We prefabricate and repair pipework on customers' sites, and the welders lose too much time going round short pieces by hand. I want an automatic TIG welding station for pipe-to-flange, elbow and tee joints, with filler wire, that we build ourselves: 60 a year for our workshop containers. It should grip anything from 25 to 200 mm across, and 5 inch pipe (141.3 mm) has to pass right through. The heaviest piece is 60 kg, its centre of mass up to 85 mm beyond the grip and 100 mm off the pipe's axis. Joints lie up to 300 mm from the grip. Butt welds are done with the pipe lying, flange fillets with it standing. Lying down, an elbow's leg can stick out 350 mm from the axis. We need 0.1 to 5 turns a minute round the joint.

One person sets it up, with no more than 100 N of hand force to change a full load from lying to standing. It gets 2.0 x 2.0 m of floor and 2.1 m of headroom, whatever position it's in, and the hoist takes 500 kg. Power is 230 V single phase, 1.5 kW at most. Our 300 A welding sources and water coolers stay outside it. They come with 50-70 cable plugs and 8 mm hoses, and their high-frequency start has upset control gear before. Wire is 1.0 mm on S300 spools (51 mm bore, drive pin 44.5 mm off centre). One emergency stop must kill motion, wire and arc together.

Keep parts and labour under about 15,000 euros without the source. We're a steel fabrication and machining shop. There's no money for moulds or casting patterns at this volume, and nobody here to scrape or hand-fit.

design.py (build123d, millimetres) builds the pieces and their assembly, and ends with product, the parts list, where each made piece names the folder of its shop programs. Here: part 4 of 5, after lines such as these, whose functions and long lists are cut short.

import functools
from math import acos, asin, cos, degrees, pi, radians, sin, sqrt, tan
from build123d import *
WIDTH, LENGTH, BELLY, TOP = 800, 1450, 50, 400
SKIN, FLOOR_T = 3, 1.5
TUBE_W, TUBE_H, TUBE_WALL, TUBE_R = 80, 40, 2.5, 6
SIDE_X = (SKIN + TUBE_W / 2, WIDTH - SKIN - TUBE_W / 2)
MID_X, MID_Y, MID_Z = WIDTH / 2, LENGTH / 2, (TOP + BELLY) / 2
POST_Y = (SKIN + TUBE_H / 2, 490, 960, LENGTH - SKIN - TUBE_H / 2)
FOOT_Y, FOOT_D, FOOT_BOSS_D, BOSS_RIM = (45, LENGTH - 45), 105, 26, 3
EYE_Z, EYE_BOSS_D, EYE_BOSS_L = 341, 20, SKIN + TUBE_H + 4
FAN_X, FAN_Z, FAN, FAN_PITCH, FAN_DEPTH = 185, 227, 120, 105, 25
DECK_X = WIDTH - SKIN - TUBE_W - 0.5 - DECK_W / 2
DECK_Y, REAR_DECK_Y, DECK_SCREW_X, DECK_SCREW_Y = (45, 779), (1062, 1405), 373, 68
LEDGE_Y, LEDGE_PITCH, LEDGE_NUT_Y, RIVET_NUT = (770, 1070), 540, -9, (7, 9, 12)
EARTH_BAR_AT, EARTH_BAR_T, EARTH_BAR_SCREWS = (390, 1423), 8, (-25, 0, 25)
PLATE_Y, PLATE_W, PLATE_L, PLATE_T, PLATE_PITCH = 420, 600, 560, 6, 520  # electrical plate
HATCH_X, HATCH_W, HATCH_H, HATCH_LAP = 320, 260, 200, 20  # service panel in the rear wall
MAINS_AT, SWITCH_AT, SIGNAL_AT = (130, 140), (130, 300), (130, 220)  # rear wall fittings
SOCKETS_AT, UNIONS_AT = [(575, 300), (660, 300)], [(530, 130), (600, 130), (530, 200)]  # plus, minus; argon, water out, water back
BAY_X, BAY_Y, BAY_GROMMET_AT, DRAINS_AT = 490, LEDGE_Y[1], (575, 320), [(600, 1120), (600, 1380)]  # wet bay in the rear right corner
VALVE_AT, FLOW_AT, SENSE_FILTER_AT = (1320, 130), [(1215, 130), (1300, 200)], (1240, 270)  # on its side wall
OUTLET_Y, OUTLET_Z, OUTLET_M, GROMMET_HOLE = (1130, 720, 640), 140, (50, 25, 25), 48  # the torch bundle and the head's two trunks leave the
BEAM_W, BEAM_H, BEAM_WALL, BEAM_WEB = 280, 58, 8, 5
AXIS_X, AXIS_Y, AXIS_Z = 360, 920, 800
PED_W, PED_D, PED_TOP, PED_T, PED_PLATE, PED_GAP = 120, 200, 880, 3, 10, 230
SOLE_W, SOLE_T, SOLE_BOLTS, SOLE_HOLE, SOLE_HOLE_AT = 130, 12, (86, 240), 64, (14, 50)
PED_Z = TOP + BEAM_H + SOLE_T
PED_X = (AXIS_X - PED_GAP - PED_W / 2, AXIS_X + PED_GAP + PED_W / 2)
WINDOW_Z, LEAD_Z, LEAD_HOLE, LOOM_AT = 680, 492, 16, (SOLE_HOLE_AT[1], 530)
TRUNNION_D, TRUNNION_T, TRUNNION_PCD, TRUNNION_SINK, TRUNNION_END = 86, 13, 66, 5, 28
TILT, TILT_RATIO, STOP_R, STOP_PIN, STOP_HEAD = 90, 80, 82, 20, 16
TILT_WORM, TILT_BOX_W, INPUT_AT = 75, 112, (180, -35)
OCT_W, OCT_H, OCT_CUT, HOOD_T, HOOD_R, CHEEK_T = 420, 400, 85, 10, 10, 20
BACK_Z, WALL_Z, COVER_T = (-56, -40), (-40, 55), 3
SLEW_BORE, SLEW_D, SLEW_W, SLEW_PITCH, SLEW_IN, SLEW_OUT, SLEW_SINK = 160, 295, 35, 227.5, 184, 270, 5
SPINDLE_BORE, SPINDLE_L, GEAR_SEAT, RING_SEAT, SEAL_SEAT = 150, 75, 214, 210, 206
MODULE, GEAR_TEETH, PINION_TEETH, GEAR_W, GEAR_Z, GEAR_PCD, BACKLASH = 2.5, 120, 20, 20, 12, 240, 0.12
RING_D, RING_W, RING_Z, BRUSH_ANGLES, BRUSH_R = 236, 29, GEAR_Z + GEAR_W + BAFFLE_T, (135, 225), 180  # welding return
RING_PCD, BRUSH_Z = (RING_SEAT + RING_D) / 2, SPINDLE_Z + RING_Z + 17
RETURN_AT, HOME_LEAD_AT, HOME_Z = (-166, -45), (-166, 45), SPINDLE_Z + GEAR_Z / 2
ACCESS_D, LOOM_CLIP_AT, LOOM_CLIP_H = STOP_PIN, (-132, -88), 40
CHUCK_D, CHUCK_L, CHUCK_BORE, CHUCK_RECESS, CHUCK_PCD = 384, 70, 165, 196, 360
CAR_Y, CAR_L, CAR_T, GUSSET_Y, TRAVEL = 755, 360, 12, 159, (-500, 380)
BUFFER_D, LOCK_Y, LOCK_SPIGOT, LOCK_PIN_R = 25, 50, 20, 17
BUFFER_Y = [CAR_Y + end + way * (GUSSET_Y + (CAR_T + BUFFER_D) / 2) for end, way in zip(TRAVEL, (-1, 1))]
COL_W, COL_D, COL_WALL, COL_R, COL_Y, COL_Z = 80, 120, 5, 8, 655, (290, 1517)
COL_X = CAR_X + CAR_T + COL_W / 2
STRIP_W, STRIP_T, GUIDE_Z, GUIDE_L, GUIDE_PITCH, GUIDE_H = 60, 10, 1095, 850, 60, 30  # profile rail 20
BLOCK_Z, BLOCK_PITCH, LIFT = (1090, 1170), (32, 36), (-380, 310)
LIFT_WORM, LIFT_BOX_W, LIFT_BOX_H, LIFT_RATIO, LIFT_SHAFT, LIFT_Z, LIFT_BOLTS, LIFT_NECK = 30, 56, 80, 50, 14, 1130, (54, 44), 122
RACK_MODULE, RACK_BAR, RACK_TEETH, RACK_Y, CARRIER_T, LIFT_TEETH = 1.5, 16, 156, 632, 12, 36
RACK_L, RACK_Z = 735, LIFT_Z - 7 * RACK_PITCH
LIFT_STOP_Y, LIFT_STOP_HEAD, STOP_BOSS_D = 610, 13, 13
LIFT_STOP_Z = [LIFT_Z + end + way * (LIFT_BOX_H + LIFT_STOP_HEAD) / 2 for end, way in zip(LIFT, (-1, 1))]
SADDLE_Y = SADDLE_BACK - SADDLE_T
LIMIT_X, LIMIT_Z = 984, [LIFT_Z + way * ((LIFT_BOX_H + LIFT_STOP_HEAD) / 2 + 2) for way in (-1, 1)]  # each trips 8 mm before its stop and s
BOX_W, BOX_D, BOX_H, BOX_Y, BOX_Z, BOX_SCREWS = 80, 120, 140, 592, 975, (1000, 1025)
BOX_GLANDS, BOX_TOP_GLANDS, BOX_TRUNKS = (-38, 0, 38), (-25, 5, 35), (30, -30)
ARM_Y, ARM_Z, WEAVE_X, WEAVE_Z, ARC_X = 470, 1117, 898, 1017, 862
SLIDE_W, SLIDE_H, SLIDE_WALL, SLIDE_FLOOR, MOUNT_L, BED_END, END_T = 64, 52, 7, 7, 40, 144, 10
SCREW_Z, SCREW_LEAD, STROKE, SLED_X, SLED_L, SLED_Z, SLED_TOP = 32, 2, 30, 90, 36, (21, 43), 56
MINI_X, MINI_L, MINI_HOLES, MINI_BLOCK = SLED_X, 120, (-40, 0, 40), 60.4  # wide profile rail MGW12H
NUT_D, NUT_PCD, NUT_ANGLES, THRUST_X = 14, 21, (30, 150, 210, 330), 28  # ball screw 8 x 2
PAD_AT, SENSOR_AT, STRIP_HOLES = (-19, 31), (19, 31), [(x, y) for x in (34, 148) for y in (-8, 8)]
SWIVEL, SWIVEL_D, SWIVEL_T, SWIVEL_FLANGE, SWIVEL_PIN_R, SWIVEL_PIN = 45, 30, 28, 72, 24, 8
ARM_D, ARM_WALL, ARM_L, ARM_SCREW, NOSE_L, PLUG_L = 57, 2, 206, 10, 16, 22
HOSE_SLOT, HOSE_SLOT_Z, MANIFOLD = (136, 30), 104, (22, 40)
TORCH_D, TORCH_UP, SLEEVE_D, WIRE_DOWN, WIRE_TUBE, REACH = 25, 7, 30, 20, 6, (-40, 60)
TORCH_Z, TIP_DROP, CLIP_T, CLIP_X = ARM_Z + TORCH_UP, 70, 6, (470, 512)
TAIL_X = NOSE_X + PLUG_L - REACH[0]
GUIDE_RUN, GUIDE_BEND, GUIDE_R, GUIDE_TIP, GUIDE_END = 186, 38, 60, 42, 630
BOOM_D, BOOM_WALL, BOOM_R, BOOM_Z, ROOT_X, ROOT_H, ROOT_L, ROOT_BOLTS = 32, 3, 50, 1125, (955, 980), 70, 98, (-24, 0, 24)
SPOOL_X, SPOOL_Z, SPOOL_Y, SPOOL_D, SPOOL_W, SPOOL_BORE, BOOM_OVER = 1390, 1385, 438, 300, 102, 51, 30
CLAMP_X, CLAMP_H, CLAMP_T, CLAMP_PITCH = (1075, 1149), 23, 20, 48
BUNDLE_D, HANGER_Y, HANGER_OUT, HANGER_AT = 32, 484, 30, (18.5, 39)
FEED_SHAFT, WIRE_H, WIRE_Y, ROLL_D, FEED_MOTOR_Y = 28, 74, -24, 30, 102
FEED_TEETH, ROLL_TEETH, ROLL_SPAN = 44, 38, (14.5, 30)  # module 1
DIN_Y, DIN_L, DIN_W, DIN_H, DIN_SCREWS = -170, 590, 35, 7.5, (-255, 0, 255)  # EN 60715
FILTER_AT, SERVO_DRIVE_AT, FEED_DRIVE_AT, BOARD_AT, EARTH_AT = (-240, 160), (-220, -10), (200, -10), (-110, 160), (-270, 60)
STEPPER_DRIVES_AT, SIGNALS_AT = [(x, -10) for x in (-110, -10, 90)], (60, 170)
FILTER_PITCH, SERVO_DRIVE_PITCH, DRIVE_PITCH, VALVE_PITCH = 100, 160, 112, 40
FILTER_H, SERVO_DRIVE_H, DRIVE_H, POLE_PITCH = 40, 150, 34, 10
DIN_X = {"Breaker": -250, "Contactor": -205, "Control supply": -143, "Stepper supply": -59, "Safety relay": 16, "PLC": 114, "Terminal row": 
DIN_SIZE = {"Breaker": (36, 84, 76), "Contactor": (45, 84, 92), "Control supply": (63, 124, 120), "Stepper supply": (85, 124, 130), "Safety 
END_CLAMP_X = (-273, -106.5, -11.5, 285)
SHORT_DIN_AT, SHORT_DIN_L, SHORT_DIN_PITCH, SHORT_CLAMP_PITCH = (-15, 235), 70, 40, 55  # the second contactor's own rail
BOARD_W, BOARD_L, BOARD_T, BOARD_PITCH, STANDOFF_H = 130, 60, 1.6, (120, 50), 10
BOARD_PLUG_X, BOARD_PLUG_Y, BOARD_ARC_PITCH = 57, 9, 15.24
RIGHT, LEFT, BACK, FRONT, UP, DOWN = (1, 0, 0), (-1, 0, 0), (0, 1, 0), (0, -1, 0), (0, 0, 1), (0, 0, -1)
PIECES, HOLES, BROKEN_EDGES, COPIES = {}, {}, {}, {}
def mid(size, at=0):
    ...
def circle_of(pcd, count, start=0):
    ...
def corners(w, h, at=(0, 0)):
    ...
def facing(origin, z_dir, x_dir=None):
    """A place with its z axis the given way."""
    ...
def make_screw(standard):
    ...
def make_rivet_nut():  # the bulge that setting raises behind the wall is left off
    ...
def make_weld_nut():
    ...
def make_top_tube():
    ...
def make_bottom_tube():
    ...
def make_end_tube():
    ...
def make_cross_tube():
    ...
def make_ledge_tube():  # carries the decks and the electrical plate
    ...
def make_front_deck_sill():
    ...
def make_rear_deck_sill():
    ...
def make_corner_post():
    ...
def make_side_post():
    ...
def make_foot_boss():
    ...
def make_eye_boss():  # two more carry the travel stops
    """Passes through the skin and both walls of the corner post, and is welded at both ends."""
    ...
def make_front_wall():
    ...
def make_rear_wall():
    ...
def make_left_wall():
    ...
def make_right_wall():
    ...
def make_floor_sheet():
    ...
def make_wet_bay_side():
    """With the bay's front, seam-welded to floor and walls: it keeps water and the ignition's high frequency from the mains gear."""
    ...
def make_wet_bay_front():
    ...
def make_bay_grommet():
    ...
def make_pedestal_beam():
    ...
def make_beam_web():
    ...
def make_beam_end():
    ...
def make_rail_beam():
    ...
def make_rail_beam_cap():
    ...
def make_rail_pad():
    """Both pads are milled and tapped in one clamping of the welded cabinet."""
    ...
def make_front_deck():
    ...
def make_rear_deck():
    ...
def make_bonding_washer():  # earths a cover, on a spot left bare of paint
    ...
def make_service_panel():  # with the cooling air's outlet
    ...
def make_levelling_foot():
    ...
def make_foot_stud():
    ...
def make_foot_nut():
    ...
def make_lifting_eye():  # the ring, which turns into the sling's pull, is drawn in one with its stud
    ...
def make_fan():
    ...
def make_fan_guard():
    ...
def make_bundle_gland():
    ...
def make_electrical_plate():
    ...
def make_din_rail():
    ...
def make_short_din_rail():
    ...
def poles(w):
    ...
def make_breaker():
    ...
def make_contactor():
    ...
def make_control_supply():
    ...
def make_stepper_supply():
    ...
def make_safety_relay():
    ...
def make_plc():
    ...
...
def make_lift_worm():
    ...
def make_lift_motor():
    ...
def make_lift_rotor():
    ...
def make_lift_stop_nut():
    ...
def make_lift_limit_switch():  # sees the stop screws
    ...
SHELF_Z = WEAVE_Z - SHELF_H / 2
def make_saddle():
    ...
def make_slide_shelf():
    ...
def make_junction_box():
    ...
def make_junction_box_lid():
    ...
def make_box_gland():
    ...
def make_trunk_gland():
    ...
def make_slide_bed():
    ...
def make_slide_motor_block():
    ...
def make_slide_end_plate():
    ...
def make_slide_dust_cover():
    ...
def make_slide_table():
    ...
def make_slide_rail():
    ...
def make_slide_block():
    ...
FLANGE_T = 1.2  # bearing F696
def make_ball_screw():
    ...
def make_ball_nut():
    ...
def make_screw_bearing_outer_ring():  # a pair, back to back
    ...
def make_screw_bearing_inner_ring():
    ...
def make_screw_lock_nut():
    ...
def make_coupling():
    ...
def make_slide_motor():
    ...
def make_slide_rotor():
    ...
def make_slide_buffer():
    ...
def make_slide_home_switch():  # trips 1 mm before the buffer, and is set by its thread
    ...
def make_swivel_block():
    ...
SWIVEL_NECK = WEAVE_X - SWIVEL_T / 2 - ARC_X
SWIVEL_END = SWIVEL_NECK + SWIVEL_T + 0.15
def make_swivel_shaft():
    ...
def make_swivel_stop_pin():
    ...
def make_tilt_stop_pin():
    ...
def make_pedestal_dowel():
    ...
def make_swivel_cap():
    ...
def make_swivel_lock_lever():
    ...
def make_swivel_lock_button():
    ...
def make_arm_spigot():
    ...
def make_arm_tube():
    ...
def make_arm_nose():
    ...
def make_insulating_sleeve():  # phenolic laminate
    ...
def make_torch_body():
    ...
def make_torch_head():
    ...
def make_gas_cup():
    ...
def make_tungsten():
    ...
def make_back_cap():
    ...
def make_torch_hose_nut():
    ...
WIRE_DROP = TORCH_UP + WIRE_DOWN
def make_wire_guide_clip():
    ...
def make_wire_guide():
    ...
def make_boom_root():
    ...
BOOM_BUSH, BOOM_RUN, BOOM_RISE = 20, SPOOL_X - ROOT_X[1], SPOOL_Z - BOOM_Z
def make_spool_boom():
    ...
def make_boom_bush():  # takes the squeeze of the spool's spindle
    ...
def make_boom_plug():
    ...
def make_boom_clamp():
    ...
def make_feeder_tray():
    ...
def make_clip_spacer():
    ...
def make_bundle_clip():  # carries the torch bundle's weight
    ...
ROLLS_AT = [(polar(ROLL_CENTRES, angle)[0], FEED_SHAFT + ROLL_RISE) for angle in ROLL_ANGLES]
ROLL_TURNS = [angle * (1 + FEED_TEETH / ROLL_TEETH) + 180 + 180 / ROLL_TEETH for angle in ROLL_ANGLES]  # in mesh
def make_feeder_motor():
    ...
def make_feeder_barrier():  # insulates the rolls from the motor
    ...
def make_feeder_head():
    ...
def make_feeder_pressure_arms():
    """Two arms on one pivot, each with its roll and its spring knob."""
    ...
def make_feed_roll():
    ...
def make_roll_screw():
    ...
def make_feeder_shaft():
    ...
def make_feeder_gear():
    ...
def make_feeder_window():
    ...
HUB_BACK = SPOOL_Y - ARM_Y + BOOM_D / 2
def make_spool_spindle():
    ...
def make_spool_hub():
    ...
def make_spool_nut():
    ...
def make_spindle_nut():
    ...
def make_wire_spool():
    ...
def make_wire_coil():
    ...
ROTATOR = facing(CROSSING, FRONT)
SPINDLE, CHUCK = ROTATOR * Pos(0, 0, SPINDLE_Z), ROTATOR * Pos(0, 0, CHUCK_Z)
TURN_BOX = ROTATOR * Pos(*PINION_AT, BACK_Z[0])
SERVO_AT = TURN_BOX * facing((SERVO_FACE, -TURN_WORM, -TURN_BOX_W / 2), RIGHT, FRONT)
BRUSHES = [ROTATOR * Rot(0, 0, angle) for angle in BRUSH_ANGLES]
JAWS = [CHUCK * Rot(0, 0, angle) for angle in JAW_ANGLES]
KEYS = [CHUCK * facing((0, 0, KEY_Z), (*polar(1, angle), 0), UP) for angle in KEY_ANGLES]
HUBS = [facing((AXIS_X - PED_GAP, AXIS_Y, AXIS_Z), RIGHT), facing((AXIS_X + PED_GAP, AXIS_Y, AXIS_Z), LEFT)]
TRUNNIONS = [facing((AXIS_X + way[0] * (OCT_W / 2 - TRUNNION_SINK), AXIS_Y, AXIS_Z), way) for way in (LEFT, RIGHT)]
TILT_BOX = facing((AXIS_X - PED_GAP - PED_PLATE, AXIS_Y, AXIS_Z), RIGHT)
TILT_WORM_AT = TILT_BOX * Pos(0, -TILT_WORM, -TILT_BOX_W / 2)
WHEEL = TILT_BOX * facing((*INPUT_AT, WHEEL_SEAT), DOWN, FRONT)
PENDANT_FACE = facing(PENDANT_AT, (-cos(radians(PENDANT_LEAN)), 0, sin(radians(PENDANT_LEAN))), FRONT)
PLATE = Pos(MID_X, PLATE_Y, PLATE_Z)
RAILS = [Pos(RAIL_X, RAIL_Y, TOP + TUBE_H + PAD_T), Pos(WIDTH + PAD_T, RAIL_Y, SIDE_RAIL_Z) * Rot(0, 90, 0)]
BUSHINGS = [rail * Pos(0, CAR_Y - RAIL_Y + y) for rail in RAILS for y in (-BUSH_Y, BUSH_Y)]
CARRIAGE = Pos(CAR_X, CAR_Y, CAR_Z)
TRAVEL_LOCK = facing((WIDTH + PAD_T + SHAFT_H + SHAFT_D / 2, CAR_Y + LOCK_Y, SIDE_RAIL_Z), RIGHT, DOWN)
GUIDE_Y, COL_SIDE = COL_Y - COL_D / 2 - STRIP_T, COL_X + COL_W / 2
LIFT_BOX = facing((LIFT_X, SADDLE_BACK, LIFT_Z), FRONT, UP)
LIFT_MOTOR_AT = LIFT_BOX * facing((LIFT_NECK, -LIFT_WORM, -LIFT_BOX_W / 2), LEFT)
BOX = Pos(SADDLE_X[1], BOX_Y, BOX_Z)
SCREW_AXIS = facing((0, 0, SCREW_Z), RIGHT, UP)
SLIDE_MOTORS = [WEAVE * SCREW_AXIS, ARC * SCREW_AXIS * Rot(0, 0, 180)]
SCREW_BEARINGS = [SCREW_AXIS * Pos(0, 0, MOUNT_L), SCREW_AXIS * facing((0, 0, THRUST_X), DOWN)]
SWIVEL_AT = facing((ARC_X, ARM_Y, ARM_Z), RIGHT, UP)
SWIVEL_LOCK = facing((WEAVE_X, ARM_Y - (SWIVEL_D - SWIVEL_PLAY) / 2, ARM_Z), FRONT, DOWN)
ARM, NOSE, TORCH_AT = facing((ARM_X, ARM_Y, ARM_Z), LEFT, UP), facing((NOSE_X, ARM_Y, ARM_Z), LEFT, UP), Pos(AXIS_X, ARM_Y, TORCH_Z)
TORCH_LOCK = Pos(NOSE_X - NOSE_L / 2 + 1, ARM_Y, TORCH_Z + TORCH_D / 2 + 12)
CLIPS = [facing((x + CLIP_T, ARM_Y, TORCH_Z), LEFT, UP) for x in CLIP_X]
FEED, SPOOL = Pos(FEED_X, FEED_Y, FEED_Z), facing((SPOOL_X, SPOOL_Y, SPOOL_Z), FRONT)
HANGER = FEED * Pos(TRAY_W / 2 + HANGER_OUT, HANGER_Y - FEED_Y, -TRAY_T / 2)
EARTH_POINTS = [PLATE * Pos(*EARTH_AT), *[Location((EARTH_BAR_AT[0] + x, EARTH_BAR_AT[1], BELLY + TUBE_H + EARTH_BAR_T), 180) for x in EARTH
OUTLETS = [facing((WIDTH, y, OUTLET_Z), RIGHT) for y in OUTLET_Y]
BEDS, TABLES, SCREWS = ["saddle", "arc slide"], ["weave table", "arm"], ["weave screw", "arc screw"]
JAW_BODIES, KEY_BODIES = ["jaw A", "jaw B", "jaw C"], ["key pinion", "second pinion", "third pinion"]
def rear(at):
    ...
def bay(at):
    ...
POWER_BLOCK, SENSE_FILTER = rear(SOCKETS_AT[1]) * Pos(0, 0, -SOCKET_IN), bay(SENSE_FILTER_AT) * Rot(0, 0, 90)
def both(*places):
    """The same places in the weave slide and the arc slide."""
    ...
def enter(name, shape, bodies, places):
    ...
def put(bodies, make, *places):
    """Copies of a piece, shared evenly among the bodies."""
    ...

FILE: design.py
def screws_at(bodies, name, standard, *places):
    PIECES[name] = {"bought": standard, "finish": "blackened steel" if standard.startswith("ISO4762") and name != "Rail screw" or name == "Deck screw" else "stainless steel"}
    return enter(name, make_screw(standard), bodies, places)


def screws(name, standard, holes_for=None, hosts=slice(None)):
    """A screw in every hole that is drawn for it."""
    seats = [(body, place * facing(hole["at"] + hole["way"] * (hole["counterbore"] or (0, 0))[1], -hole["way"]))
             for piece in list(COPIES) for _, body, place in COPIES[piece][hosts] for hole in HOLES.get(piece, ()) if hole["screw"] == (holes_for or name)]
    return screws_at([body for body, _ in seats], name, standard, *[place for _, place in seats])


def seats_for(name):
    """The copy and the place of every hole that is drawn for the piece."""
    return [(copy, place * facing(hole["at"], -hole["way"])) for piece in list(COPIES) for copy, _, place in COPIES[piece] for hole in HOLES.get(piece, ()) if hole["screw"] == name]


if __name__ == "__main__":
    assembly = Compound(children=[
        *put("frame", make_bottom_tube, *[Pos(x, MID_Y, BELLY + TUBE_H / 2) for x in SIDE_X]),  # Bottom tube
        *put("frame", make_top_tube, *[Pos(x, MID_Y, TOP - TUBE_H / 2) for x in SIDE_X]),  # Top tube
        *put("frame", make_cross_tube, *[Pos(MID_X, y, BELLY + TUBE_H / 2) for y in POST_Y[::3]]),  # Cross tube
        *put("frame", make_end_tube, Pos(MID_X, SIDE_X[0], TOP - TUBE_H / 2), Location((MID_X, LENGTH - SIDE_X[0], TOP - TUBE_H / 2), 180)),  # End tube
        *put("frame", make_ledge_tube, *[Pos(MID_X, y, BELLY + TUBE_H / 2) for y in mid(PLATE_PITCH, PLATE_Y - LEDGE_NUT_Y)], *[Location((MID_X, y, TOP - TUBE_H / 2), turn) for y, turn in zip(LEDGE_Y, (0, 180))]),  # Ledge tube
        *put("frame", make_front_deck_sill, Pos(WIDTH - SKIN - TUBE_W, 0, TOP)),  # Front deck sill
        *put("frame", make_rear_deck_sill, Pos(WIDTH - SKIN - TUBE_W, 0, TOP)),  # Rear deck sill
        *put("frame", make_corner_post, *[Location((x, y, MID_Z), turn) for x in SIDE_X for y, turn in zip(POST_Y[::3], (0, 180))]),  # Corner post
        *put("frame", make_side_post, *[Pos(x, y, MID_Z) for x in SIDE_X for y in POST_Y[1:3]]),  # Side post
        *put("frame", make_foot_boss, *[Pos(x, y, BELLY) for x in SIDE_X for y in FOOT_Y]),  # Foot boss
        *put("frame", make_front_wall, Pos(MID_X, 0, MID_Z)),  # Front wall
        *put("frame", make_rear_wall, Pos(MID_X, LENGTH - SKIN, MID_Z)),  # Rear wall
        *put("frame", make_left_wall, Pos(0, MID_Y, MID_Z)),  # Left wall
        *put("frame", make_right_wall, Pos(WIDTH - SKIN, MID_Y, MID_Z)),  # Right wall
        *put("frame", make_floor_sheet, Pos(MID_X, MID_Y, BELLY)),  # Floor sheet
        *put("frame", make_wet_bay_side, Pos(BAY_X)),  # Wet bay side
        *put("frame", make_wet_bay_front, Pos(0, BAY_Y)),  # Wet bay front
        *put("frame", make_bay_grommet, facing((BAY_GROMMET_AT[0], BAY_Y, BAY_GROMMET_AT[1]), BACK)),  # Bay grommet
        *put("frame", make_eye_boss, *[facing((x, y, EYE_Z), way) for y, way in ((0, BACK), (LENGTH, FRONT)) for x in SIDE_X], *[facing((WIDTH - SKIN, y, TOP + TUBE_H / 2), LEFT) for y in BUFFER_Y]),  # Eye boss
        *put("frame", make_rail_beam, Pos(SIDE_X[1], MID_Y, TOP + TUBE_H / 2)),  # Rail beam
        *put("frame", make_rail_beam_cap, *[Pos(SIDE_X[1], y, TOP + TUBE_H / 2) for y in (0, LENGTH - SKIN)]),  # Rail beam cap
        *put("frame", make_pedestal_beam, Pos(0, AXIS_Y, TOP + BEAM_H)),  # Pedestal beam
        *put("frame", make_weld_nut, *[Pos(*at, TOP + BEAM_H - BEAM_WALL) for x in PED_X for at in corners(*SOLE_BOLTS, (x, AXIS_Y))]),  # Weld nut
        *put("frame", make_rivet_nut, *[place for _, place in seats_for("Rivet nut")]),  # Rivet nut
        *put("frame", make_earth_bar, Pos(*EARTH_BAR_AT, BELLY + TUBE_H)),  # Earth bar
        *put("frame", make_beam_web, *[Pos(0, y, TOP) for y in mid(BEAM_W - BEAM_WEB, AXIS_Y)]),  # Beam web
        *put("frame", make_beam_end, Pos(SKIN, AXIS_Y, TOP + BEAM_H)),  # Beam end
        *put("frame", make_rail_pad, *RAILS),  # Rail pad
        *put("frame", make_levelling_foot, *[Pos(x, y) for x in SIDE_X for y in FOOT_Y]),  # Levelling foot
        *put("frame", make_foot_stud, *[Pos(x, y) for x in SIDE_X for y in FOOT_Y]),  # Foot stud
        *put("frame", make_foot_nut, *[facing((x, y, BELLY - BOSS_RIM), DOWN) for x in SIDE_X for y in FOOT_Y]),  # Foot nut
        *put("frame", make_lifting_eye, *[facing((x, y, EYE_Z), way) for y, way in ((-BOSS_RIM, FRONT), (LENGTH + BOSS_RIM, BACK)) for x in SIDE_X]),  # Lifting eye
        *put("frame", make_fan, facing((FAN_X, SKIN, FAN_Z), BACK)),  # Fan
        *put("frame", make_fan_guard, facing((FAN_X, 0, FAN_Z), FRONT)),  # Fan guard
        *screws("Fan screw", "ISO4762 M4x35"),  # Fan screw
        *put("frame", make_bundle_gland, OUTLETS[0]),  # Bundle gland
        *put("frame", make_bundle_gland_nut, OUTLETS[0]),  # Bundle gland nut
        *put("frame", make_trunk_gland_nut, *OUTLETS[1:]),  # Trunk gland nut
        *put("frame", make_front_deck, Pos(DECK_X, sum(DECK_Y) / 2, TOP)),  # Front deck
        *put("frame", make_rear_deck, Pos(DECK_X, sum(REAR_DECK_Y) / 2, TOP)),  # Rear deck
        *put("frame", make_service_panel, Pos(HATCH_X, LENGTH, MID_Z)),  # Service panel
        *put("frame", make_bonding_washer, *[place for _, place in seats_for("Bonding washer")]),  # Bonding washer
        *screws("Deck screw", "ISO7380 M5x16", "Bonding screw", slice(0, 6)),  # Deck screw
        *screws("Panel screw", "ISO7380 M5x12", "Bonding screw", slice(6, None)),  # Panel screw

        *put("frame", make_electrical_plate, PLATE),  # Electrical plate
        *screws("Plate screw", "ISO7380 M5x16"),  # Plate screw
        *put("frame", make_din_rail, PLATE * Pos(0, DIN_Y)),  # DIN rail
        *put("frame", make_short_din_rail, PLATE * Pos(*SHORT_DIN_AT)),  # Short DIN rail
        *put("frame", make_end_clamp, *[PLATE * Pos(x, DIN_Y) for x in END_CLAMP_X], *[PLATE * Pos(x, SHORT_DIN_AT[1]) for x in mid(SHORT_CLAMP_PITCH, SHORT_DIN_AT[0])]),  # End clamp
        *screws("DIN rail screw", "ISO7380 M4x8"),  # DIN rail screw
        *put("frame", make_breaker, PLATE * Pos(DIN_X["Breaker"], DIN_Y)),  # Breaker
        *put("frame", make_contactor, PLATE * Pos(DIN_X["Contactor"], DIN_Y), PLATE * Pos(*SHORT_DIN_AT)),  # Contactor
        *put("frame", make_control_supply, PLATE * Pos(DIN_X["Control supply"], DIN_Y)),  # Control supply
        *put("frame", make_stepper_supply, PLATE * Pos(DIN_X["Stepper supply"], DIN_Y)),  # Stepper supply
        *put("frame", make_safety_relay, PLATE * Pos(DIN_X["Safety relay"], DIN_Y)),  # Safety relay
        *put("frame", make_plc, PLATE * Pos(DIN_X["PLC"], DIN_Y)),  # PLC
        *put("frame", make_terminal_row, PLATE * Pos(DIN_X["Terminal row"], DIN_Y)),  # Terminal row
        *put("frame", make_mains_filter, PLATE * Pos(*FILTER_AT)),  # Mains filter
        *put("frame", make_servo_drive, PLATE * Pos(*SERVO_DRIVE_AT)),  # Servo drive
        *put("frame", make_stepper_drive, *[PLATE * Pos(*at) for at in STEPPER_DRIVES_AT]),  # Stepper drive
        *put("frame", make_feeder_drive, PLATE * Pos(*FEED_DRIVE_AT)),  # Feeder drive
        *put("frame", make_signal_terminals, PLATE * Pos(*SIGNALS_AT)),  # Signal terminals
        *screws("Unit screw, nylon patch", "ISO7380 M4x8"),  # Unit screw, nylon patch
        *put("frame", make_earth_lug, *EARTH_POINTS),  # Earth lug
        *put("frame", make_earth_washer, *[place * Pos(0, 0, 1) for place in EARTH_POINTS]),  # Earth washer
        *screws("Earth screw", "ISO7380 M4x8"),  # Earth screw
        *put("frame", make_board_standoff, *[PLATE * Pos(*at) for at in corners(*BOARD_PITCH, BOARD_AT)]),  # Board standoff
        *put("frame", make_arc_voltage_board, PLATE * Pos(*BOARD_AT, STANDOFF_H)),  # Arc voltage board
        *screws("Board screw", "ISO7380 M3x6"),  # Board screw
        *put("frame", make_main_switch, rear(SWITCH_AT)),  # Main switch
        *put("frame", make_signal_socket, rear(SIGNAL_AT)),  # Signal socket
        *put("frame", make_switch_nut, rear(SWITCH_AT), rear(SIGNAL_AT)),  # Switch nut
        *put("frame", make_welding_socket, *map(rear, SOCKETS_AT)),  # Welding socket
        *put("frame", make_socket_nut, *map(rear, SOCKETS_AT)),  # Socket nut
        *put("frame", make_hose_union, *map(rear, UNIONS_AT)),  # Hose union
        *put("frame", make_union_nut, *map(rear, UNIONS_AT)),  # Union nut
        *put("frame", make_mains_inlet, rear(MAINS_AT)),  # Mains inlet
        *put("frame", make_inlet_nut, rear(MAINS_AT)),  # Inlet nut
        *put("frame", make_gas_valve, bay(VALVE_AT)),  # Gas valve
        *put("frame", make_flow_switch, *map(bay, FLOW_AT)),  # Flow switch
        *put("frame", make_sense_filter, SENSE_FILTER),  # Sense filter
        *screws(BAY_SCREW, "ISO7380 M4x8"),  # Bay screw, nylon patch
        *put("frame", make_power_block, POWER_BLOCK),  # Power block
        *screws("Power block screw", "ISO4762 M10x25"),  # Power block screw

        *put("frame", make_pedestal_sole, *[Pos(x, AXIS_Y, PED_Z) for x in PED_X]),  # Pedestal sole
        *screws("Pedestal screw", "ISO4762 M12x30"),  # Pedestal screw
        *put("frame", make_pedestal_dowel, *[facing((x, y, PED_Z - 1), DOWN) for x in PED_X for y in mid(SOLE_BOLTS[1], AXIS_Y)]),  # Pedestal dowel
        *put("frame", make_left_pedestal_shell, Pos(PED_X[0], AXIS_Y, PED_Z)),  # Left pedestal shell
        *put("frame", make_right_pedestal_shell, Location((PED_X[1], AXIS_Y, PED_Z), 180)),  # Right pedestal shell
        *put("frame", make_pedestal_cap, Location((PED_X[1], AXIS_Y, PED_TOP), 180)),  # Pedestal cap
        *put("frame", make_left_bearing_plate, Pos(AXIS_X - PED_GAP - PED_PLATE, AXIS_Y, AXIS_Z)),  # Left bearing plate
        *put("frame", make_right_bearing_plate, Pos(AXIS_X + PED_GAP, AXIS_Y, AXIS_Z)),  # Right bearing plate
        *screws("Tilt stop screw", "ISO4762 M10x20"),  # Tilt stop screw
        *put("frame", make_loom_grommet, facing((AXIS_X - PED_GAP, AXIS_Y + LOOM_AT[0], LOOM_AT[1]), RIGHT)),  # Loom grommet
        *put("frame", make_lead_grommet, facing((PED_X[0] - PED_W / 2, AXIS_Y, LEAD_Z), LEFT)),  # Lead grommet
        *put("frame", make_bearing_flange, *HUBS),  # Bearing flange
        *screws("Tilt reducer screw", "ISO10642 M8x35", "Flange screw", slice(0, 1)),  # Tilt reducer screw
        *screws("Flange screw", "ISO10642 M8x20", hosts=slice(1, 2)),  # Flange screw
        *put("frame", make_trunnion_bearing_outer_ring, *HUBS),  # Trunnion bearing outer ring
        *put("rotator", make_trunnion_bearing_inner_ring, *HUBS),  # Trunnion bearing inner ring
        *put("frame", make_tilt_reducer, TILT_BOX),  # Tilt reducer
        *put("rotator", make_tilt_worm_wheel, TILT_BOX),  # Tilt worm wheel
        *put("tilt worm", make_tilt_worm, TILT_WORM_AT),  # Tilt worm
        *put("handwheel", make_tilt_input_shaft, TILT_BOX * Location(INPUT_AT, -90)),  # Tilt input shaft
        *put("handwheel", make_handwheel, WHEEL),  # Handwheel
        *put("frame", make_pendant_rest, Pos(REST_X, AXIS_Y, AXIS_Z)),  # Pendant rest
        *screws("Rest screw", "ISO7380 M6x16"),  # Rest screw
        *put("frame", make_pendant, PENDANT_FACE),  # Pendant
        *put("frame", make_pendant_keypad, PENDANT_FACE),  # Pendant keypad
        *put("frame", make_pendant_screen, PENDANT_FACE),  # Pendant screen
        *put("frame", make_jog_wheel, PENDANT_FACE * Pos(79, 116)),  # Jog wheel
        *put("frame", make_emergency_stop_button, PENDANT_FACE * Pos(*HORN_AT)),  # Emergency stop button

        *put("rotator", make_rotator_back_plate, ROTATOR),  # Rotator back plate
        *put("rotator", make_rotator_cheek, ROTATOR, ROTATOR * Rot(0, 0, 180)),  # Rotator cheek
        *put("rotator", make_rotator_hood, ROTATOR, ROTATOR * Rot(0, 0, 180)),  # Rotator hood
        *screws("Hood screw", "ISO4762 M4x25"),  # Hood screw
        *put("rotator", make_rotator_cover, *[ROTATOR * Location((0, 0, WALL_Z[1]), turn) for turn in (0, 180)]),  # Rotator cover
        *screws("Cover screw, thread lock", "ISO7380 M4x8"),  # Cover screw, thread lock
        *put("rotator", make_drive_trunnion, TRUNNIONS[0]),  # Drive trunnion
        *put("rotator", make_idle_trunnion, TRUNNIONS[1]),  # Idle trunnion
        *screws("Trunnion screw, thread lock", "ISO4762 M8x20"),  # Trunnion screw, thread lock
        *put("rotator", make_trunnion_key, TRUNNIONS[0] * Pos(TRUNNION_END / 2 - 4, 0, TILT_KEY_Z)),  # Trunnion key
        *put("rotator", make_tilt_stop_pin, ROTATOR * facing((OCT_W / 2 - CHEEK_T, -STOP_R, 0), RIGHT)),  # Tilt stop pin
        *put("rotator", make_main_bearing_outer_ring, SPINDLE * Pos(0, 0, -SLEW_W)),  # Main bearing outer ring
        *put("chuck", make_main_bearing_inner_ring, SPINDLE * Pos(0, 0, -SLEW_W)),  # Main bearing inner ring
        *screws("Main bearing screw", "ISO4762 M10x35"),  # Main bearing screw
        *put("chuck", make_spindle, SPINDLE),  # Spindle
        *screws("Spindle screw", "ISO4762 M10x80"),  # Spindle screw
        *put("chuck", make_ring_gear, SPINDLE * Pos(0, 0, GEAR_Z)),  # Ring gear
        *screws("Gear screw", "ISO4762 M8x20"),  # Gear screw
        *put("chuck", make_grease_baffle, SPINDLE * Pos(0, 0, RING_Z)),  # Grease baffle
        *put("chuck", make_return_ring, SPINDLE * Pos(0, 0, RING_Z)),  # Return ring
        *screws("Return ring screw", "ISO10642 M4x40"),  # Return ring screw
        *put("chuck", make_spindle_seal, SPINDLE * Pos(0, 0, SPINDLE_L)),  # Spindle seal
        *put("rotator", make_turn_reducer, TURN_BOX),  # Turn reducer
        *screws("Turn reducer screw", "ISO4762 M6x25"),  # Turn reducer screw
        *put("turn pinion", make_turn_output_shaft, TURN_BOX),  # Turn output shaft
        *put("turn pinion", make_turn_pinion, TURN_BOX * Pos(0, 0, PINION_Z)),  # Turn pinion
        *put("servo rotor", make_turn_worm, SERVO_AT),  # Turn worm
        *put("servo rotor", make_servo_rotor, SERVO_AT),  # Servo rotor
        *put("rotator", make_servo_motor, SERVO_AT),  # Servo motor
        *screws("Servo screw", "ISO4762 M5x16"),  # Servo screw
        *put("rotator", make_brush_post, *[brush * Pos(BRUSH_R, 0, BACK_Z[1]) for brush in BRUSHES]),  # Brush post
        *screws("Post screw", "ISO4762 M6x30"),  # Post screw
        *put("rotator", make_brush_holder, *[brush * Pos(0, 0, BRUSH_Z) for brush in BRUSHES]),  # Brush holder
        *put("rotator", make_return_brush, *[brush * Pos(0, 0, BRUSH_Z) for brush in BRUSHES]),  # Return brush
        *put("rotator", make_brush_spring, *[brush * Pos(0, 0, BRUSH_Z) for brush in BRUSHES]),  # Brush spring
        *screws("Holder screw, thread lock", "ISO4762 M6x20"),  # Holder screw, thread lock
        *put("rotator", make_chuck_home_switch, BRUSHES[0] * facing((BRUSH_R + 15, 0, HOME_Z), LEFT)),  # Chuck home switch
        *put("rotator", make_return_gland, ROTATOR * facing((*RETURN_AT, BACK_Z[0]), DOWN)),  # Return gland
        *put("rotator", make_loom_clip, ROTATOR * facing((*LOOM_CLIP_AT, BACK_Z[0]), DOWN)),  # Loom clip
        *put("rotator", make_access_plug, *[ROTATOR * facing((*at, BACK_Z[0]), DOWN) for at in circle_of(CHUCK_PCD, 3)], ROTATOR * facing((-OCT_W / 2, STOP_R, 0), LEFT)),  # Access plug

        *put("chuck", make_face_plate, SPINDLE * Pos(0, 0, SPINDLE_L)),  # Face plate
        *screws("Face plate screw", "ISO4762 M8x25"),  # Face plate screw
        *screws("Chuck screw, thread lock", "ISO4762 M12x25"),  # Chuck screw, thread lock
        *put("chuck", make_chuck_body, CHUCK),  # Chuck body
        *put("chuck", make_chuck_oiler, CHUCK * Pos(*OILER_AT, CHUCK_L)),  # Chuck oiler
        *put("scroll", make_scroll, CHUCK),  # Scroll
        *put(KEY_BODIES, make_chuck_pinion, *KEYS),  # Chuck pinion
        *put(JAW_BODIES[0], make_base_jaw_a, JAWS[0]),  # Base jaw A
        *put(JAW_BODIES[1], make_base_jaw_b, JAWS[1]),  # Base jaw B
        *put(JAW_BODIES[2], make_base_jaw_c, JAWS[2]),  # Base jaw C
        *put(JAW_BODIES, make_top_jaw, *JAWS),  # Top jaw
        *screws("Inner jaw screw", "ISO4762 M12x60"),  # Inner jaw screw
        *screws("Outer jaw screw", "ISO4762 M12x25"),  # Outer jaw screw
        *put("chuck", make_workpiece, CHUCK * Pos(0, 0, WORK_Z)),  # Workpiece

        *put("frame", make_round_rail, *RAILS),  # Round rail
        *screws("Rail screw", "ISO4762 M6x16"),  # Rail screw
        *put("frame", make_travel_buffer, *[facing((WIDTH - SKIN + BOSS_RIM, y, TOP + TUBE_H / 2), RIGHT) for y in BUFFER_Y]),  # Travel buffer
        *screws("Travel stop screw", "ISO4762 M10x35"),  # Travel stop screw
        *put("carriage", make_carriage_top, CARRIAGE),  # Carriage top
        *put("carriage", make_carriage_side, CARRIAGE),  # Carriage side
        *put("carriage", make_carriage_gusset, *[CARRIAGE * Pos(0, y) for y in (-GUSSET_Y, GUSSET_Y)]),  # Carriage gusset
        *put("carriage", make_rail_clamp, TRAVEL_LOCK),  # Rail clamp
        *put("carriage", make_clamp_pin, TRAVEL_LOCK * Pos(LOCK_PIN_R, 0, 3)),  # Clamp pin
        *put("carriage", make_bushing_block, *BUSHINGS),  # Bushing block
        *put("carriage", make_ball_bushing, *BUSHINGS),  # Ball bushing
        *screws("Bushing screw, thread lock", "ISO4762 M6x16"),  # Bushing screw, thread lock
        *screws("Side bushing screw", "ISO4762 M6x20"),  # Side bushing screw
        *put("travel lock", make_travel_lock_lever, TRAVEL_LOCK),  # Travel lock lever
        *put("carriage", make_column, Pos(COL_X, COL_Y, GUIDE_Z)),  # Column
        *screws("Column screw, thread lock", "ISO4762 M10x20"),  # Column screw, thread lock
        *put("carriage", make_column_cap, Pos(COL_X, COL_Y, COL_Z[1])),  # Column cap
        *put("carriage", make_guide_strip, Pos(COL_X, GUIDE_Y + STRIP_T, GUIDE_Z)),  # Guide strip
        *screws("Strip screw", "ISO10642 M5x16"),  # Strip screw
        *put("carriage", make_lift_rail, facing((COL_X, GUIDE_Y, GUIDE_Z), FRONT, UP)),  # Lift rail
        *screws("Lift rail screw", "ISO4762 M5x16"),  # Lift rail screw
        *put("carriage", make_rack_carrier, Pos(COL_SIDE, RACK_Y + RACK_BAR, RACK_Z)),  # Rack carrier
        *screws("Carrier screw", "ISO4762 M5x20"),  # Carrier screw
        *put("carriage", make_lift_rack, Pos(COL_SIDE, RACK_Y, RACK_Z)),  # Lift rack
        *screws("Rack screw", "ISO4762 M5x30"),  # Rack screw
        *put("carriage", make_stop_boss, *[facing((COL_SIDE, LIFT_STOP_Y, z), RIGHT) for z in LIFT_STOP_Z]),  # Stop boss
        *screws_at("carriage", "Lift stop screw", "ISO4762 M8x25", *[facing((COL_SIDE + 13, LIFT_STOP_Y, z), RIGHT) for z in LIFT_STOP_Z]),  # Lift stop screw
        *put("carriage", make_lift_stop_nut, *[facing((COL_SIDE, LIFT_STOP_Y, z), RIGHT) for z in LIFT_STOP_Z]),  # Lift stop nut

        *put("saddle", make_saddle, Pos(COL_X, SADDLE_Y, LIFT_Z)),  # Saddle
        *put("saddle", make_lift_block, *[facing((COL_X, GUIDE_Y, z), FRONT, UP) for z in BLOCK_Z]),  # Lift block
        *screws("Saddle screw", "ISO4762 M5x12"),  # Saddle screw
        *put("saddle", make_lift_reducer, LIFT_BOX),  # Lift reducer
        *screws("Lift reducer screw, thread lock", "ISO4762 M6x16"),  # Lift reducer screw, thread lock
        *put("lift pinion", make_lift_output_shaft, LIFT_BOX),  # Lift output shaft
        *put("lift pinion", make_lift_pinion, LIFT_BOX * Pos(0, 0, LIFT_SEAT - RACK_BAR)),  # Lift pinion
        *put("saddle", make_pinion_guard, LIFT_BOX),  # Pinion guard
        *screws("Guard screw", "ISO4762 M6x50"),  # Guard screw
        *put(["handwheel", "turn pinion", "lift pinion"], make_shaft_end_washer, WHEEL * Pos(0, 0, WHEEL_HUB), TURN_BOX * Pos(0, 0, PINION_Z + GEAR_W), LIFT_BOX * facing((0, 0, LIFT_SEAT - RACK_BAR), DOWN)),  # Shaft end washer
        *screws("Shaft end screw, thread lock", "ISO7380 M6x12"),  # Shaft end screw, thread lock
        *put("lift rotor", make_lift_worm, LIFT_MOTOR_AT),  # Lift worm
        *put("lift rotor", make_lift_rotor, LIFT_MOTOR_AT),  # Lift rotor
        *put("saddle", make_lift_motor, LIFT_MOTOR_AT),  # Lift motor
        *screws("Lift motor screw", "ISO4762 M4x12"),  # Lift motor screw
        *put("saddle", make_lift_limit_switch, *[facing((LIMIT_X, SADDLE_Y, z), BACK) for z in LIMIT_Z]),  # Lift limit switch
        *put("saddle", make_slide_shelf, Pos(WEAVE_X, SADDLE_Y, SHELF_Z)),  # Slide shelf
        *screws("Shelf screw", "ISO4762 M6x25"),  # Shelf screw
        *screws("Weave bed screw", "ISO4762 M4x40"),  # Weave bed screw
        *put("saddle", make_junction_box, BOX),  # Junction box
        *screws("Box screw", "ISO4762 M5x12"),  # Box screw
        *put("saddle", make_junction_box_lid, BOX),  # Junction box lid
        *screws("Lid screw", "ISO4762 M4x12"),  # Lid screw
        *put("saddle", make_box_gland, *[BOX * facing((30, -BOX_D / 2, z), FRONT) for z in BOX_GLANDS], *[BOX * Pos(50, y, BOX_H / 2) for y in BOX_TOP_GLANDS]),  # Box gland
        *put("rotator", make_box_gland, ROTATOR * facing((*HOME_LEAD_AT, BACK_Z[0]), DOWN)),  # Box gland
        *put(["saddle", "frame"], make_trunk_gland, *[BOX * facing((45, BOX_D / 2, z), BACK) for z in BOX_TRUNKS], *OUTLETS[1:]),  # Trunk gland

        *put(BEDS, make_slide_bed, *both()),  # Slide bed
        *put(BEDS, make_slide_motor_block, *both()),  # Slide motor block
        *screws("Motor block screw", "ISO4762 M3x30"),  # Motor block screw
        *put(BEDS, make_slide_end_plate, *both()),  # Slide end plate
        *screws("End plate screw", "ISO4762 M3x12"),  # End plate screw
        *put(BEDS, make_slide_dust_cover, *both(Pos(0, 0, SLIDE_H))),  # Slide dust cover
        *screws("Dust cover screw", "ISO7380 M3x6"),  # Dust cover screw
        *put(BEDS, make_slide_rail, *both(Pos(MINI_X, 0, SLIDE_FLOOR))),  # Slide rail
        *screws("Slide rail screw", "ISO4762 M4x10"),  # Slide rail screw
        *put(TABLES, make_slide_table, *both(Pos(SLED_X))),  # Slide table
        *put(TABLES, make_slide_block, *both(Pos(SLED_X, 0, SLIDE_FLOOR))),  # Slide block
        *screws("Table screw", "ISO4762 M3x25"),  # Table screw
        *put(TABLES, make_ball_nut, *both(Pos(SLED_X))),  # Ball nut
        *screws("Ball nut screw", "ISO7380 M3x8"),  # Ball nut screw
        *put(SCREWS, make_ball_screw, *both(SCREW_AXIS)),  # Ball screw
        *put(BEDS, make_screw_bearing_outer_ring, *both(*SCREW_BEARINGS)),  # Screw bearing outer ring
        *put(SCREWS, make_screw_bearing_inner_ring, *both(*SCREW_BEARINGS)),  # Screw bearing inner ring
        *put(SCREWS, make_screw_lock_nut, *both(SCREW_AXIS * Pos(0, 0, THRUST_X - FLANGE_T))),  # Screw lock nut
        *put(SCREWS, make_coupling, *both(SCREW_AXIS)),  # Coupling
        *screws_at(SCREWS, "Coupling screw", "ISO4026 M3x5", *both(Pos(8, 0, SCREW_Z + 7), Pos(18, 0, SCREW_Z + 7.5))),  # Coupling screw
        *put(BEDS, make_slide_motor, *SLIDE_MOTORS),  # Slide motor
        *put(SCREWS, make_slide_rotor, *both(SCREW_AXIS)),  # Slide rotor
        *screws("Slide motor screw", "ISO4762 M3x45"),  # Slide motor screw

        *put(BEDS, make_slide_buffer, *both(facing((MOUNT_L - 4, *PAD_AT), RIGHT), facing((BED_END, *PAD_AT), LEFT))),  # Slide buffer
        *put(BEDS, make_slide_home_switch, *both(facing((BED_END + END_T, *SENSOR_AT), LEFT))),  # Slide home switch

        *put("weave table", make_swivel_block, Pos(WEAVE_X, ARM_Y, ARM_Z)),  # Swivel block
        *screws("Swivel block screw", "ISO10642 M4x12"),  # Swivel block screw
        *put("swivel lock", make_swivel_lock_lever, SWIVEL_LOCK),  # Swivel lock lever
        *put("swivel lock", make_swivel_lock_button, SWIVEL_LOCK),  # Swivel lock button
        *put("arc slide", make_swivel_shaft, SWIVEL_AT),  # Swivel shaft
        *screws("Arc bed screw", "ISO4762 M4x25"),  # Arc bed screw
        *put("arc slide", make_swivel_stop_pin, SWIVEL_AT * Pos(SWIVEL_PIN_R, 0, SWIVEL_NECK - 15)),  # Swivel stop pin
        *put("arc slide", make_swivel_cap, SWIVEL_AT * Pos(0, 0, SWIVEL_END)),  # Swivel cap
        *screws("Swivel cap screw", "ISO7380 M6x12"),  # Swivel cap screw
        *put("arm", make_arm_spigot, ARM),  # Arm spigot
        *screws("Arm spigot screw", "ISO4762 M4x25"),  # Arm spigot screw
        *put("arm", make_arm_tube, NOSE * Pos(0, 0, -ARM_L)),  # Arm tube
        *screws("Arm root screw, thread lock", "ISO7380 M5x10"),  # Arm root screw, thread lock
        *screws("Arm nose screw, thread lock", "ISO7380 M5x10"),  # Arm nose screw, thread lock
        *put("arm", make_arm_nose, NOSE),  # Arm nose
        *put("arm", make_insulating_sleeve, NOSE * Pos(TORCH_UP)),  # Insulating sleeve
        *screws_at("torch lock", "Torch lock screw", "ISO4026 M6x12", TORCH_LOCK),  # Torch lock screw
        *put("torch", make_torch_body, TORCH_AT),  # Torch body
        *put("torch", make_torch_head, TORCH_AT),  # Torch head
        *put("torch", make_gas_cup, TORCH_AT),  # Gas cup
        *put("torch", make_tungsten, TORCH_AT),  # Tungsten
        *put("torch", make_back_cap, TORCH_AT),  # Back cap
        *put("torch", make_torch_hose_nut, facing((TAIL_X, ARM_Y, TORCH_Z), RIGHT)),  # Torch hose nut
        *put("torch", make_wire_guide_clip, *CLIPS),  # Wire guide clip
        *screws_at("torch", "Clip screw", "ISO4026 M3x5", *[clip * facing((x, d / 2 + 5, CLIP_T / 2), BACK) for clip in CLIPS for x, d in ((0, TORCH_D), (-WIRE_DROP, WIRE_TUBE))]),  # Clip screw
        *put("torch", make_wire_guide, Pos(GUIDE_END, ARM_Y, ARM_Z - WIRE_DOWN)),  # Wire guide

        *put("saddle", make_boom_root, Pos(sum(ROOT_X) / 2, SADDLE_Y, BOOM_Z)),  # Boom root
        *screws("Boom screw", "ISO4762 M10x30"),  # Boom screw
        *put("saddle", make_spool_boom, Pos(ROOT_X[1], ARM_Y, BOOM_Z)),  # Spool boom
        *put("saddle", make_boom_plug, Pos(ROOT_X[1] + BOOM_RUN, ARM_Y, BOOM_Z + BOOM_RISE + BOOM_OVER)),  # Boom plug
        *put("saddle", make_boom_bush, SPOOL * Pos(0, 0, HUB_BACK)),  # Boom bush
        *put("saddle", make_boom_clamp, *[Pos(x, ARM_Y, BOOM_Z) * Rot(turn, 0, 0) for turn in (0, 180) for x in CLAMP_X]),  # Boom clamp
        *screws("Boom clamp screw", "ISO4762 M6x55", hosts=slice(2, 4)),  # Boom clamp screw
        *put("saddle", make_feeder_tray, FEED),  # Feeder tray
        *put("saddle", make_clip_spacer, HANGER * facing((0, 0, 0), LEFT)),  # Clip spacer
        *put("saddle", make_bundle_clip, HANGER),  # Bundle clip
        *screws("Bundle clip screw, thread lock", "ISO4762 M5x40"),  # Bundle clip screw, thread lock
        *screws("Feeder screw", "ISO4762 M5x16"),  # Feeder screw
        *put("saddle", make_feeder_motor, FEED),  # Feeder motor
        *put("saddle", make_feeder_barrier, FEED),  # Feeder barrier
        *put("saddle", make_feeder_head, FEED),  # Feeder head
        *put("saddle", make_feeder_window, FEED),  # Feeder window
        *screws("Window screw", "ISO4762 M4x45"),  # Window screw
        *put("saddle", make_feeder_pressure_arms, FEED),  # Feeder pressure arms
        *screws("Pivot screw", "ISO4762 M5x30"),  # Pivot screw
        *put("feeder shaft", make_feeder_shaft, FEED * Pos(0, 0, FEED_SHAFT)),  # Feeder shaft
        *put("feeder shaft", make_feeder_gear, FEED * facing((0, 0, FEED_SHAFT), FRONT)),  # Feeder gear
        *screws("Feeder gear screw, thread lock", "ISO7380 M5x12"),  # Feeder gear screw, thread lock
        *put(["front feed roll", "rear feed roll"], make_feed_roll, *[FEED * facing((x, 0, z), FRONT) * Rot(0, 0, turn) for (x, z), turn in zip(ROLLS_AT, ROLL_TURNS)]),  # Feed roll
        *put("saddle", make_roll_screw, *[FEED * facing((x, -ROLL_SPAN[1] - 0.1, z), FRONT) for x, z in ROLLS_AT]),  # Roll screw
        *put("saddle", make_spool_spindle, SPOOL),  # Spool spindle
        *put("saddle", make_spindle_nut, SPOOL * facing((0, 0, HUB_BACK - BOOM_D), DOWN)),  # Spindle nut
        *put("spool", make_spool_hub, SPOOL),  # Spool hub
        *put("spool", make_wire_spool, SPOOL),  # Wire spool
        *put("spool", make_wire_coil, SPOOL),  # Wire coil
        *put("spool", make_spool_nut, SPOOL * Pos(0, 0, SPOOL_W)),  # Spool nut
    ])

    def named(*names):
        """The copies of the pieces named; a copy's or a group's name stands for itself."""
        return [copy for name in names for copy in ([c[0] for c in COPIES[name]] if name in COPIES else [name])]

    def spot(place, *xyz):
        return [round(c, 3) for c in (place * Pos(*xyz)).position]

    def way_of(place, way=UP):
        return [round(c, 6) for c in (place * Pos(*way)).position - place.position]

    def start(*names):
        return {"put": named(*names)}

    def fit(way, travel, *names):
        return {"put": named(*names), "from": list(way), "travel": travel}

    def group(name, *steps):
        return {"group": name, "steps": list(steps)}

    def drive_in(name, share=0, shares=1):
        """Steps that drive screws along their own axes."""
        count, ways = len(COPIES[name]) // shares, {}
        for copy, _, place in COPIES[name][share * count:(share + 1) * count]:
            ways.setdefault(tuple(way_of(place)), []).append(copy)
        return [fit(way, int(PIECES[name]["bought"].split("x")[-1]) + 130, *copies) for way, copies in ways.items()]

    def joint(name, kind, on, moves, place, way=UP, **more):
        return {"name": name, "type": kind, "on": on, "moves": moves, "at": spot(place), "axis": way_of(place, way), **more}

    def slide_steps(k, frame):
        """The screw's free end stands on the anvil for both bearings: the first goes on against its shoulder, the second follows in the block, under a sleeve on both rings."""
        n, far, near, up = k + 1, way_of(frame, RIGHT), way_of(frame, LEFT), way_of(frame)
        first_bearing, second_bearing = [[f"Screw bearing {race} ring-{copy}" for race in ("outer", "inner")] for copy in (2 * n - 1, 2 * n)]
        return [
            start(f"Slide bed-{n}"), fit(up, 60, f"Slide rail-{n}"), *drive_in("Slide rail screw", k, 2), fit(far, 90, f"Slide block-{n}"),
            group(f"screw drive {n}", start(f"Slide motor block-{n}"), fit(far, 20, f"Slide buffer-{2 * n - 1}"),
                  group(f"table {n}", start(f"Ball screw-{n}", f"Ball nut-{n}"), fit(near, 110, f"Slide table-{n}"), *drive_in("Ball nut screw", k, 2), fit(near, 40, *first_bearing)),
                  fit(far, 40, f"@table {n}"), fit(near, 40, *second_bearing),
                  fit(near, 40, f"Screw lock nut-{n}"), fit(near, 40, f"Coupling-{n}"), fit(near, 30, f"Slide motor-{n}", f"Slide rotor-{n}"),
                  *drive_in("Slide motor screw", k, 2), *drive_in("Coupling screw", k, 2)),
            {"put": [f"@screw drive {n}"], "path": [[12 * c for c in near], [60 * c for c in up]]}, *drive_in("Motor block screw", k, 2), *drive_in("Table screw", k, 2),
            group(f"end plate {n}", start(f"Slide end plate-{n}"), fit(near, 20, f"Slide buffer-{2 * n}"), fit(far, 30, f"Slide home switch-{n}")),
            fit(far, 30, f"@end plate {n}"), *drive_in("End plate screw", k, 2), fit(up, 20, f"Slide dust cover-{n}"), *drive_in("Dust cover screw", k, 2)]

    def joined(kind, first, *others):
        return [[other, first, kind] for other in named(*others)]

    def cable(d, colour, *way):
        """A way is made of bodies' names, points, and (point, direction) pairs; a point belongs to the body named before it."""
        stations = []
        for item in way:
            if isinstance(item, str):
                body = item
            else:
                stations.append((body, Vector(*item[0]), Vector(*item[1])) if len(item) == 2 else (body, Vector(*item), None))
        through = []
        for k, (body, at, heading) in enumerate(stations):
            if heading is None:
                heading = sum(((b[1] - a[1]).normalized() for a, b in zip(stations[max(k - 1, 0):k + 1], stations[max(k, 1):k + 2])), Vector())
            through.append([body, [round(c, 1) for c in at], [round(c, 3) for c in heading.normalized()]])
        return {"d": d, "finish": colour if " " in colour else f"{colour} rubber", "through": through}

    def terminal(name, pole, side=1, at=None):
        w, d, h = DIN_SIZE[name]
        x, y = at or (DIN_X[name], DIN_Y)
        return spot(PLATE, x + poles(w)[pole], y + side * (d / 2 - 7), h - 21)

    def plug(name, pole, side=-1):
        at, pitch, h = {"filter": (FILTER_AT, FILTER_PITCH, FILTER_H), "servo": (SERVO_DRIVE_AT, SERVO_DRIVE_PITCH, SERVO_DRIVE_H), "feeder": (FEED_DRIVE_AT, DRIVE_PITCH, DRIVE_H), "signals": (SIGNALS_AT, DRIVE_PITCH, DRIVE_H),
                        **{k: (at, DRIVE_PITCH, DRIVE_H) for k, at in enumerate(STEPPER_DRIVES_AT)}}[name]
        return spot(PLATE, at[0] + poles(44)[pole], at[1] + side * (pitch / 2 - 15), h)

    def board_plug(side, y):
        return spot(PLATE, BOARD_AT[0] + side * BOARD_PLUG_X, BOARD_AT[1] + y, STANDOFF_H + BOARD_T + 2)

    def wire(colour, a, b, d=3, height=255):
        """A bridge between two terminals on the electrical plate."""
        run = Vector(b[0] - a[0], b[1] - a[1])
        r, along = min(25, run.length / 2 - 1), tuple(run.normalized())
        return cable(d, colour, "frame", (a, UP), ((*a[:2], height - r), UP), ((a[0] + r * along[0], a[1] + r * along[1], height), along),
                     ((b[0] - r * along[0], b[1] - r * along[1], height), along), ((*b[:2], height - r), DOWN), (b, DOWN))

    def up_from(at, height=240):
        """Out of a terminal, and over the units toward the rear."""
        return ["frame", (at, UP), ((*at[:2], height), UP), ((at[0], at[1] + 40, height + 40), BACK)]

    def into_rear(at, depth, dx=0):
        return [((at[0] + dx, LENGTH - depth - 60, at[1]), BACK), ((at[0] + dx, LENGTH - depth, at[1]), BACK)]

    def loom(dy):
        """Up through the beam and the left pedestal, and in a free loop to the back of the rotator."""
        x, y, z = PED_X[0] + SOLE_HOLE_AT[0], AXIS_Y + LOOM_AT[0] + dy, LOOM_AT[1]
        return [(x + 40, y - 70, 310), (x + 18, y, 395), ((x, y, z - 52), UP), ((x + 52, y, z), RIGHT), (185, y + 15, z - 25), (225, y + 85, z - 20), (228, y + 105, z + 70),
                "rotator", (spot(ROTATOR, *LOOM_CLIP_AT, BACK_Z[0] - LOOM_CLIP_H - dy), UP)]

    def bundle(dy=0, out=0):
        """From the right wall along the floor, up to the clip behind the feeder, and in an arch to the arm."""
        way = [*[("frame", (WIDTH + x, OUTLET_Y[0], OUTLET_Z)) for x in (-20, 60, 110)], *[("frame", at) for at in ((1100, 1170, 35), (1350, 1230, 22), (1510, 1080, 22), (1420, 880, 22), (1370, 700, 30), (1400, 550, 130))],
               ("carriage", (1368, 520, 320)), ("saddle", (1267, 520, 743)), ("saddle", (1228, 524, 1020)), *[("saddle", spot(HANGER, *HANGER_AT, z)) for z in (-20, 20)],
               ("saddle", (1180, 524, 1325)), ("saddle", (1110, 518, 1416)), ("saddle", (1013, 512, 1429)), ("saddle", (899, 512, 1373)), ("saddle", (830, 522, 1285)), ("arm", (795, 540, 1200)), ("torch", (735, 548, 1152))]
        points = [Vector(at) for _, at in way]
        sides = [(points[min(k + 1, len(way) - 1)] - points[max(k - 1, 0)]).cross(Vector(BACK)).normalized() for k in range(len(way))]
        return [item for (body, _), at, side in zip(way, points, sides) for item in (body, tuple(at + Vector(0, dy) + side * out))]

    def to_torch(dy, out):
        return [((WIDTH - 70, OUTLET_Y[0] + dy, OUTLET_Z + out), RIGHT), *bundle(dy, out),
                ((TAIL_X + 28 - dy, ARM_Y + ARM_D / 2 + 2, TORCH_Z - 2 - out), FRONT), ((TAIL_X + 28 - dy, ARM_Y + MANIFOLD[0] / 2 - 1, TORCH_Z - 2 - out), FRONT)]

    def from_rear(at, depth, dx=0):
        return ["frame", *[(where, FRONT) for where, _ in reversed(into_rear(at, depth, dx))]]

    def from_box_front(k, dz=0):
        z = BOX_GLANDS[k] + dz
        return ["saddle", (spot(BOX, 14, 5, z), FRONT), (spot(BOX, 30, 12 - BOX_D / 2, z), FRONT), (spot(BOX, 30, -BOX_D / 2 - 22, z), FRONT)]

    def from_box_top(k, dy=0):
        y = BOX_TOP_GLANDS[k] + dy
        return ["saddle", (spot(BOX, 22, 15, 10 * k), RIGHT), (spot(BOX, 50, y, BOX_H / 2 - 12), UP), (spot(BOX, 50, y, BOX_H / 2 + 22), UP)]

    def earth(k):
        return spot(EARTH_POINTS[k], 0, 18, 2.8), FRONT

    def hose_tail(at, x, way=FRONT):
        return spot(bay(at), x, 0, 14), way

    def sense_plug(pole, side):
        return [(spot(SENSE_FILTER, poles(44)[pole], side * (FILTER_PITCH / 2 - 15), FILTER_H + out), LEFT) for out in (15, 0)]

    def into_bay(dx, dz):
        """Through the grommet, high in the wet bay's front."""
        return [((BAY_GROMMET_AT[0] + dx, y, BAY_GROMMET_AT[1] + dz), BACK) for y in mid(60, BAY_Y)]

    def trunk(k, *floor):
        """Out of the right wall, in a loop over the floor, and up to the junction box."""
        z = BOX_TRUNKS[k]
        return [*[((WIDTH + x, OUTLET_Y[k + 1], OUTLET_Z), RIGHT) for x in (-60, 40)], *floor, "carriage", (1170 + 35 * k, 850, 300), "saddle", (1100 + 20 * k, 790, BOX_Z + z - 105),
                (spot(BOX, 45, BOX_D / 2 + 40, z), FRONT), (spot(BOX, 45, BOX_D / 2 - 10, z), FRONT), (spot(BOX, 28, 18, z), (-0.7, -0.7, 0))]

    def into_rotator(at, tip):
        return [(spot(ROTATOR, *at, BACK_Z[0] - tip), FRONT), (spot(ROTATOR, *at, BACK_Z[1] + 8), FRONT)]

    # Rails
    #   230 V 10 A: inlet, main switch, residual-current breaker, filter; then the control supply, and through two contactors in series the servo drive (8.4 A peak) and the stepper supply.
    #   24 V 10 A: control supply to the terminal row; through a 6.3 A fuse and the safety relay the feeder drive (6 A peak); behind 2 A fuses the PLC, safety relay, board, valve, fan, pendant and sensors.
    #   48 V 10 A: stepper supply to the three stepper drives (4.2 A peak each).
    #   Welding, 300 A from a source of its own: minus socket, power block, a 16 mm2 braid inside the water return hose, torch; work, chuck, spindle, return ring, brushes, 70 mm2 lead, plus socket.
    #   Water, 1.5 l/min: union, blue hose, torch, back along the braid (whose 0.5 kW warm it by 5 K), power block, flow switch, union. All its joints in the cabinet lie in the drained wet bay.
    #   Earth: inlet to the frame's bar, and from it to the electrical plate and the terminal row; on by a core of the servo lead and of the motor trunk. Toothed washers bond the decks and panel.
    # Loads and inputs
    #   Chuck servo and its encoder: servo drive, by two cables of the rotator loom. Chuck home switch: PLC input, by the loom. The worm is the brake.
    #   Lift, weave and arc length steppers and feeder motor: their drives, by terminal row, motor trunk (screened, 18 x 1 mm2, 15 used), junction box and a lead each.
    #   Their four encoders: the same drives; two lift limit and two slide home switches: PLC inputs; all by signal terminals and signal trunk (screened, 16 pairs of 0.25 mm2, 14 used).
    #   Without power the lift's worm locks, and the arc length motor's detent torque holds the arm.
    #   Emergency stop: two channels of the pendant's lead to the safety relay, whose contacts lie in the feed of both contactors' coils, the feeder drive's supply and the signal socket's arc enable loop. The contactors' mirror contacts lie in its feedback loop.
    #   Gas valve: PLC output. Gas and water flow switches: PLC inputs, without which no arc starts. Fan: 24 V.
    #   Arc voltage: from the welding sockets by two short 20 kV leads to the fused sense filter, which stops the ignition pulse; then through the board to a PLC input, 10 V for 40 V of arc.
    cables = [
        cable(6, "black", *from_rear(MAINS_AT, 22), (MAINS_AT[0] - 20, LENGTH - 160, 220), *into_rear(SWITCH_AT, 45, -4)),
        cable(6, "black", *up_from(terminal("Breaker", 0), 270), (SWITCH_AT[0] - 20, 700, 290), (SWITCH_AT[0] - 20, 1000, 250), *into_rear(SWITCH_AT, 45, 4)),
        cable(3.5, "green", "frame", earth(1), (330, 1320, 105), (160, 1310, 120), *into_rear(MAINS_AT, 22, -6)),
        cable(3.5, "green", "frame", earth(2), (340, 1250, 105), (118, 1000, 110), (118, 600, 112), earth(0)),
        cable(3.5, "green", "frame", earth(3), (430, 1200, 120), (470, 950, 160), (650, 420, 200), (terminal("Terminal row", 5), DOWN)),
        wire("brown", terminal("Breaker", 2), plug("filter", 0), 5, 290), wire("brown", plug("filter", 2, 1), terminal("Contactor", 0, -1, SHORT_DIN_AT), 5), wire("brown", terminal("Contactor", 3, -1, SHORT_DIN_AT), terminal("Contactor", 3), 5, 248), wire("brown", plug("filter", 3), terminal("Control supply", 0), 5, 274),
        wire("brown", terminal("Contactor", 1), plug("servo", 0), 5, 296), wire("brown", terminal("Contactor", 3, -1), terminal("Stepper supply", 0, -1), 5),
        wire("blue", terminal("Control supply", 4, -1), terminal("Terminal row", 0, -1), 5, 262), wire("blue", terminal("Terminal row", 1, -1), terminal("PLC", 10, -1)),
        wire("blue", terminal("Terminal row", 2, -1), terminal("Safety relay", 1, -1), 3, 268), wire("blue", terminal("Safety relay", 0, -1), terminal("Contactor", 2, -1), 4, 248), wire("blue", terminal("Contactor", 2), terminal("Contactor", 2, -1, SHORT_DIN_AT), 4, 240),
        wire("blue", terminal("Terminal row", 3, -1), terminal("Safety relay", 3, -1), 4, 275), wire("blue", terminal("Safety relay", 3), plug("feeder", 3), 4),
        wire("blue", terminal("Terminal row", 4, -1), board_plug(1, BOARD_PLUG_Y), 3, 262),
        cable(3, "black", "frame", (terminal("Terminal row", 7, -1), UP), (640, 190, 190), (420, 70, 190), ((FAN_X + FAN / 2, SKIN + FAN_DEPTH / 2, FAN_Z - 40), LEFT)),
        *[wire("red", terminal("Stepper supply", 2 * k + 1), plug(k, 0), 4) for k in range(3)], *[wire("grey", terminal("PLC", k + 1), plug(k, 3), 4, 240) for k in range(3)],
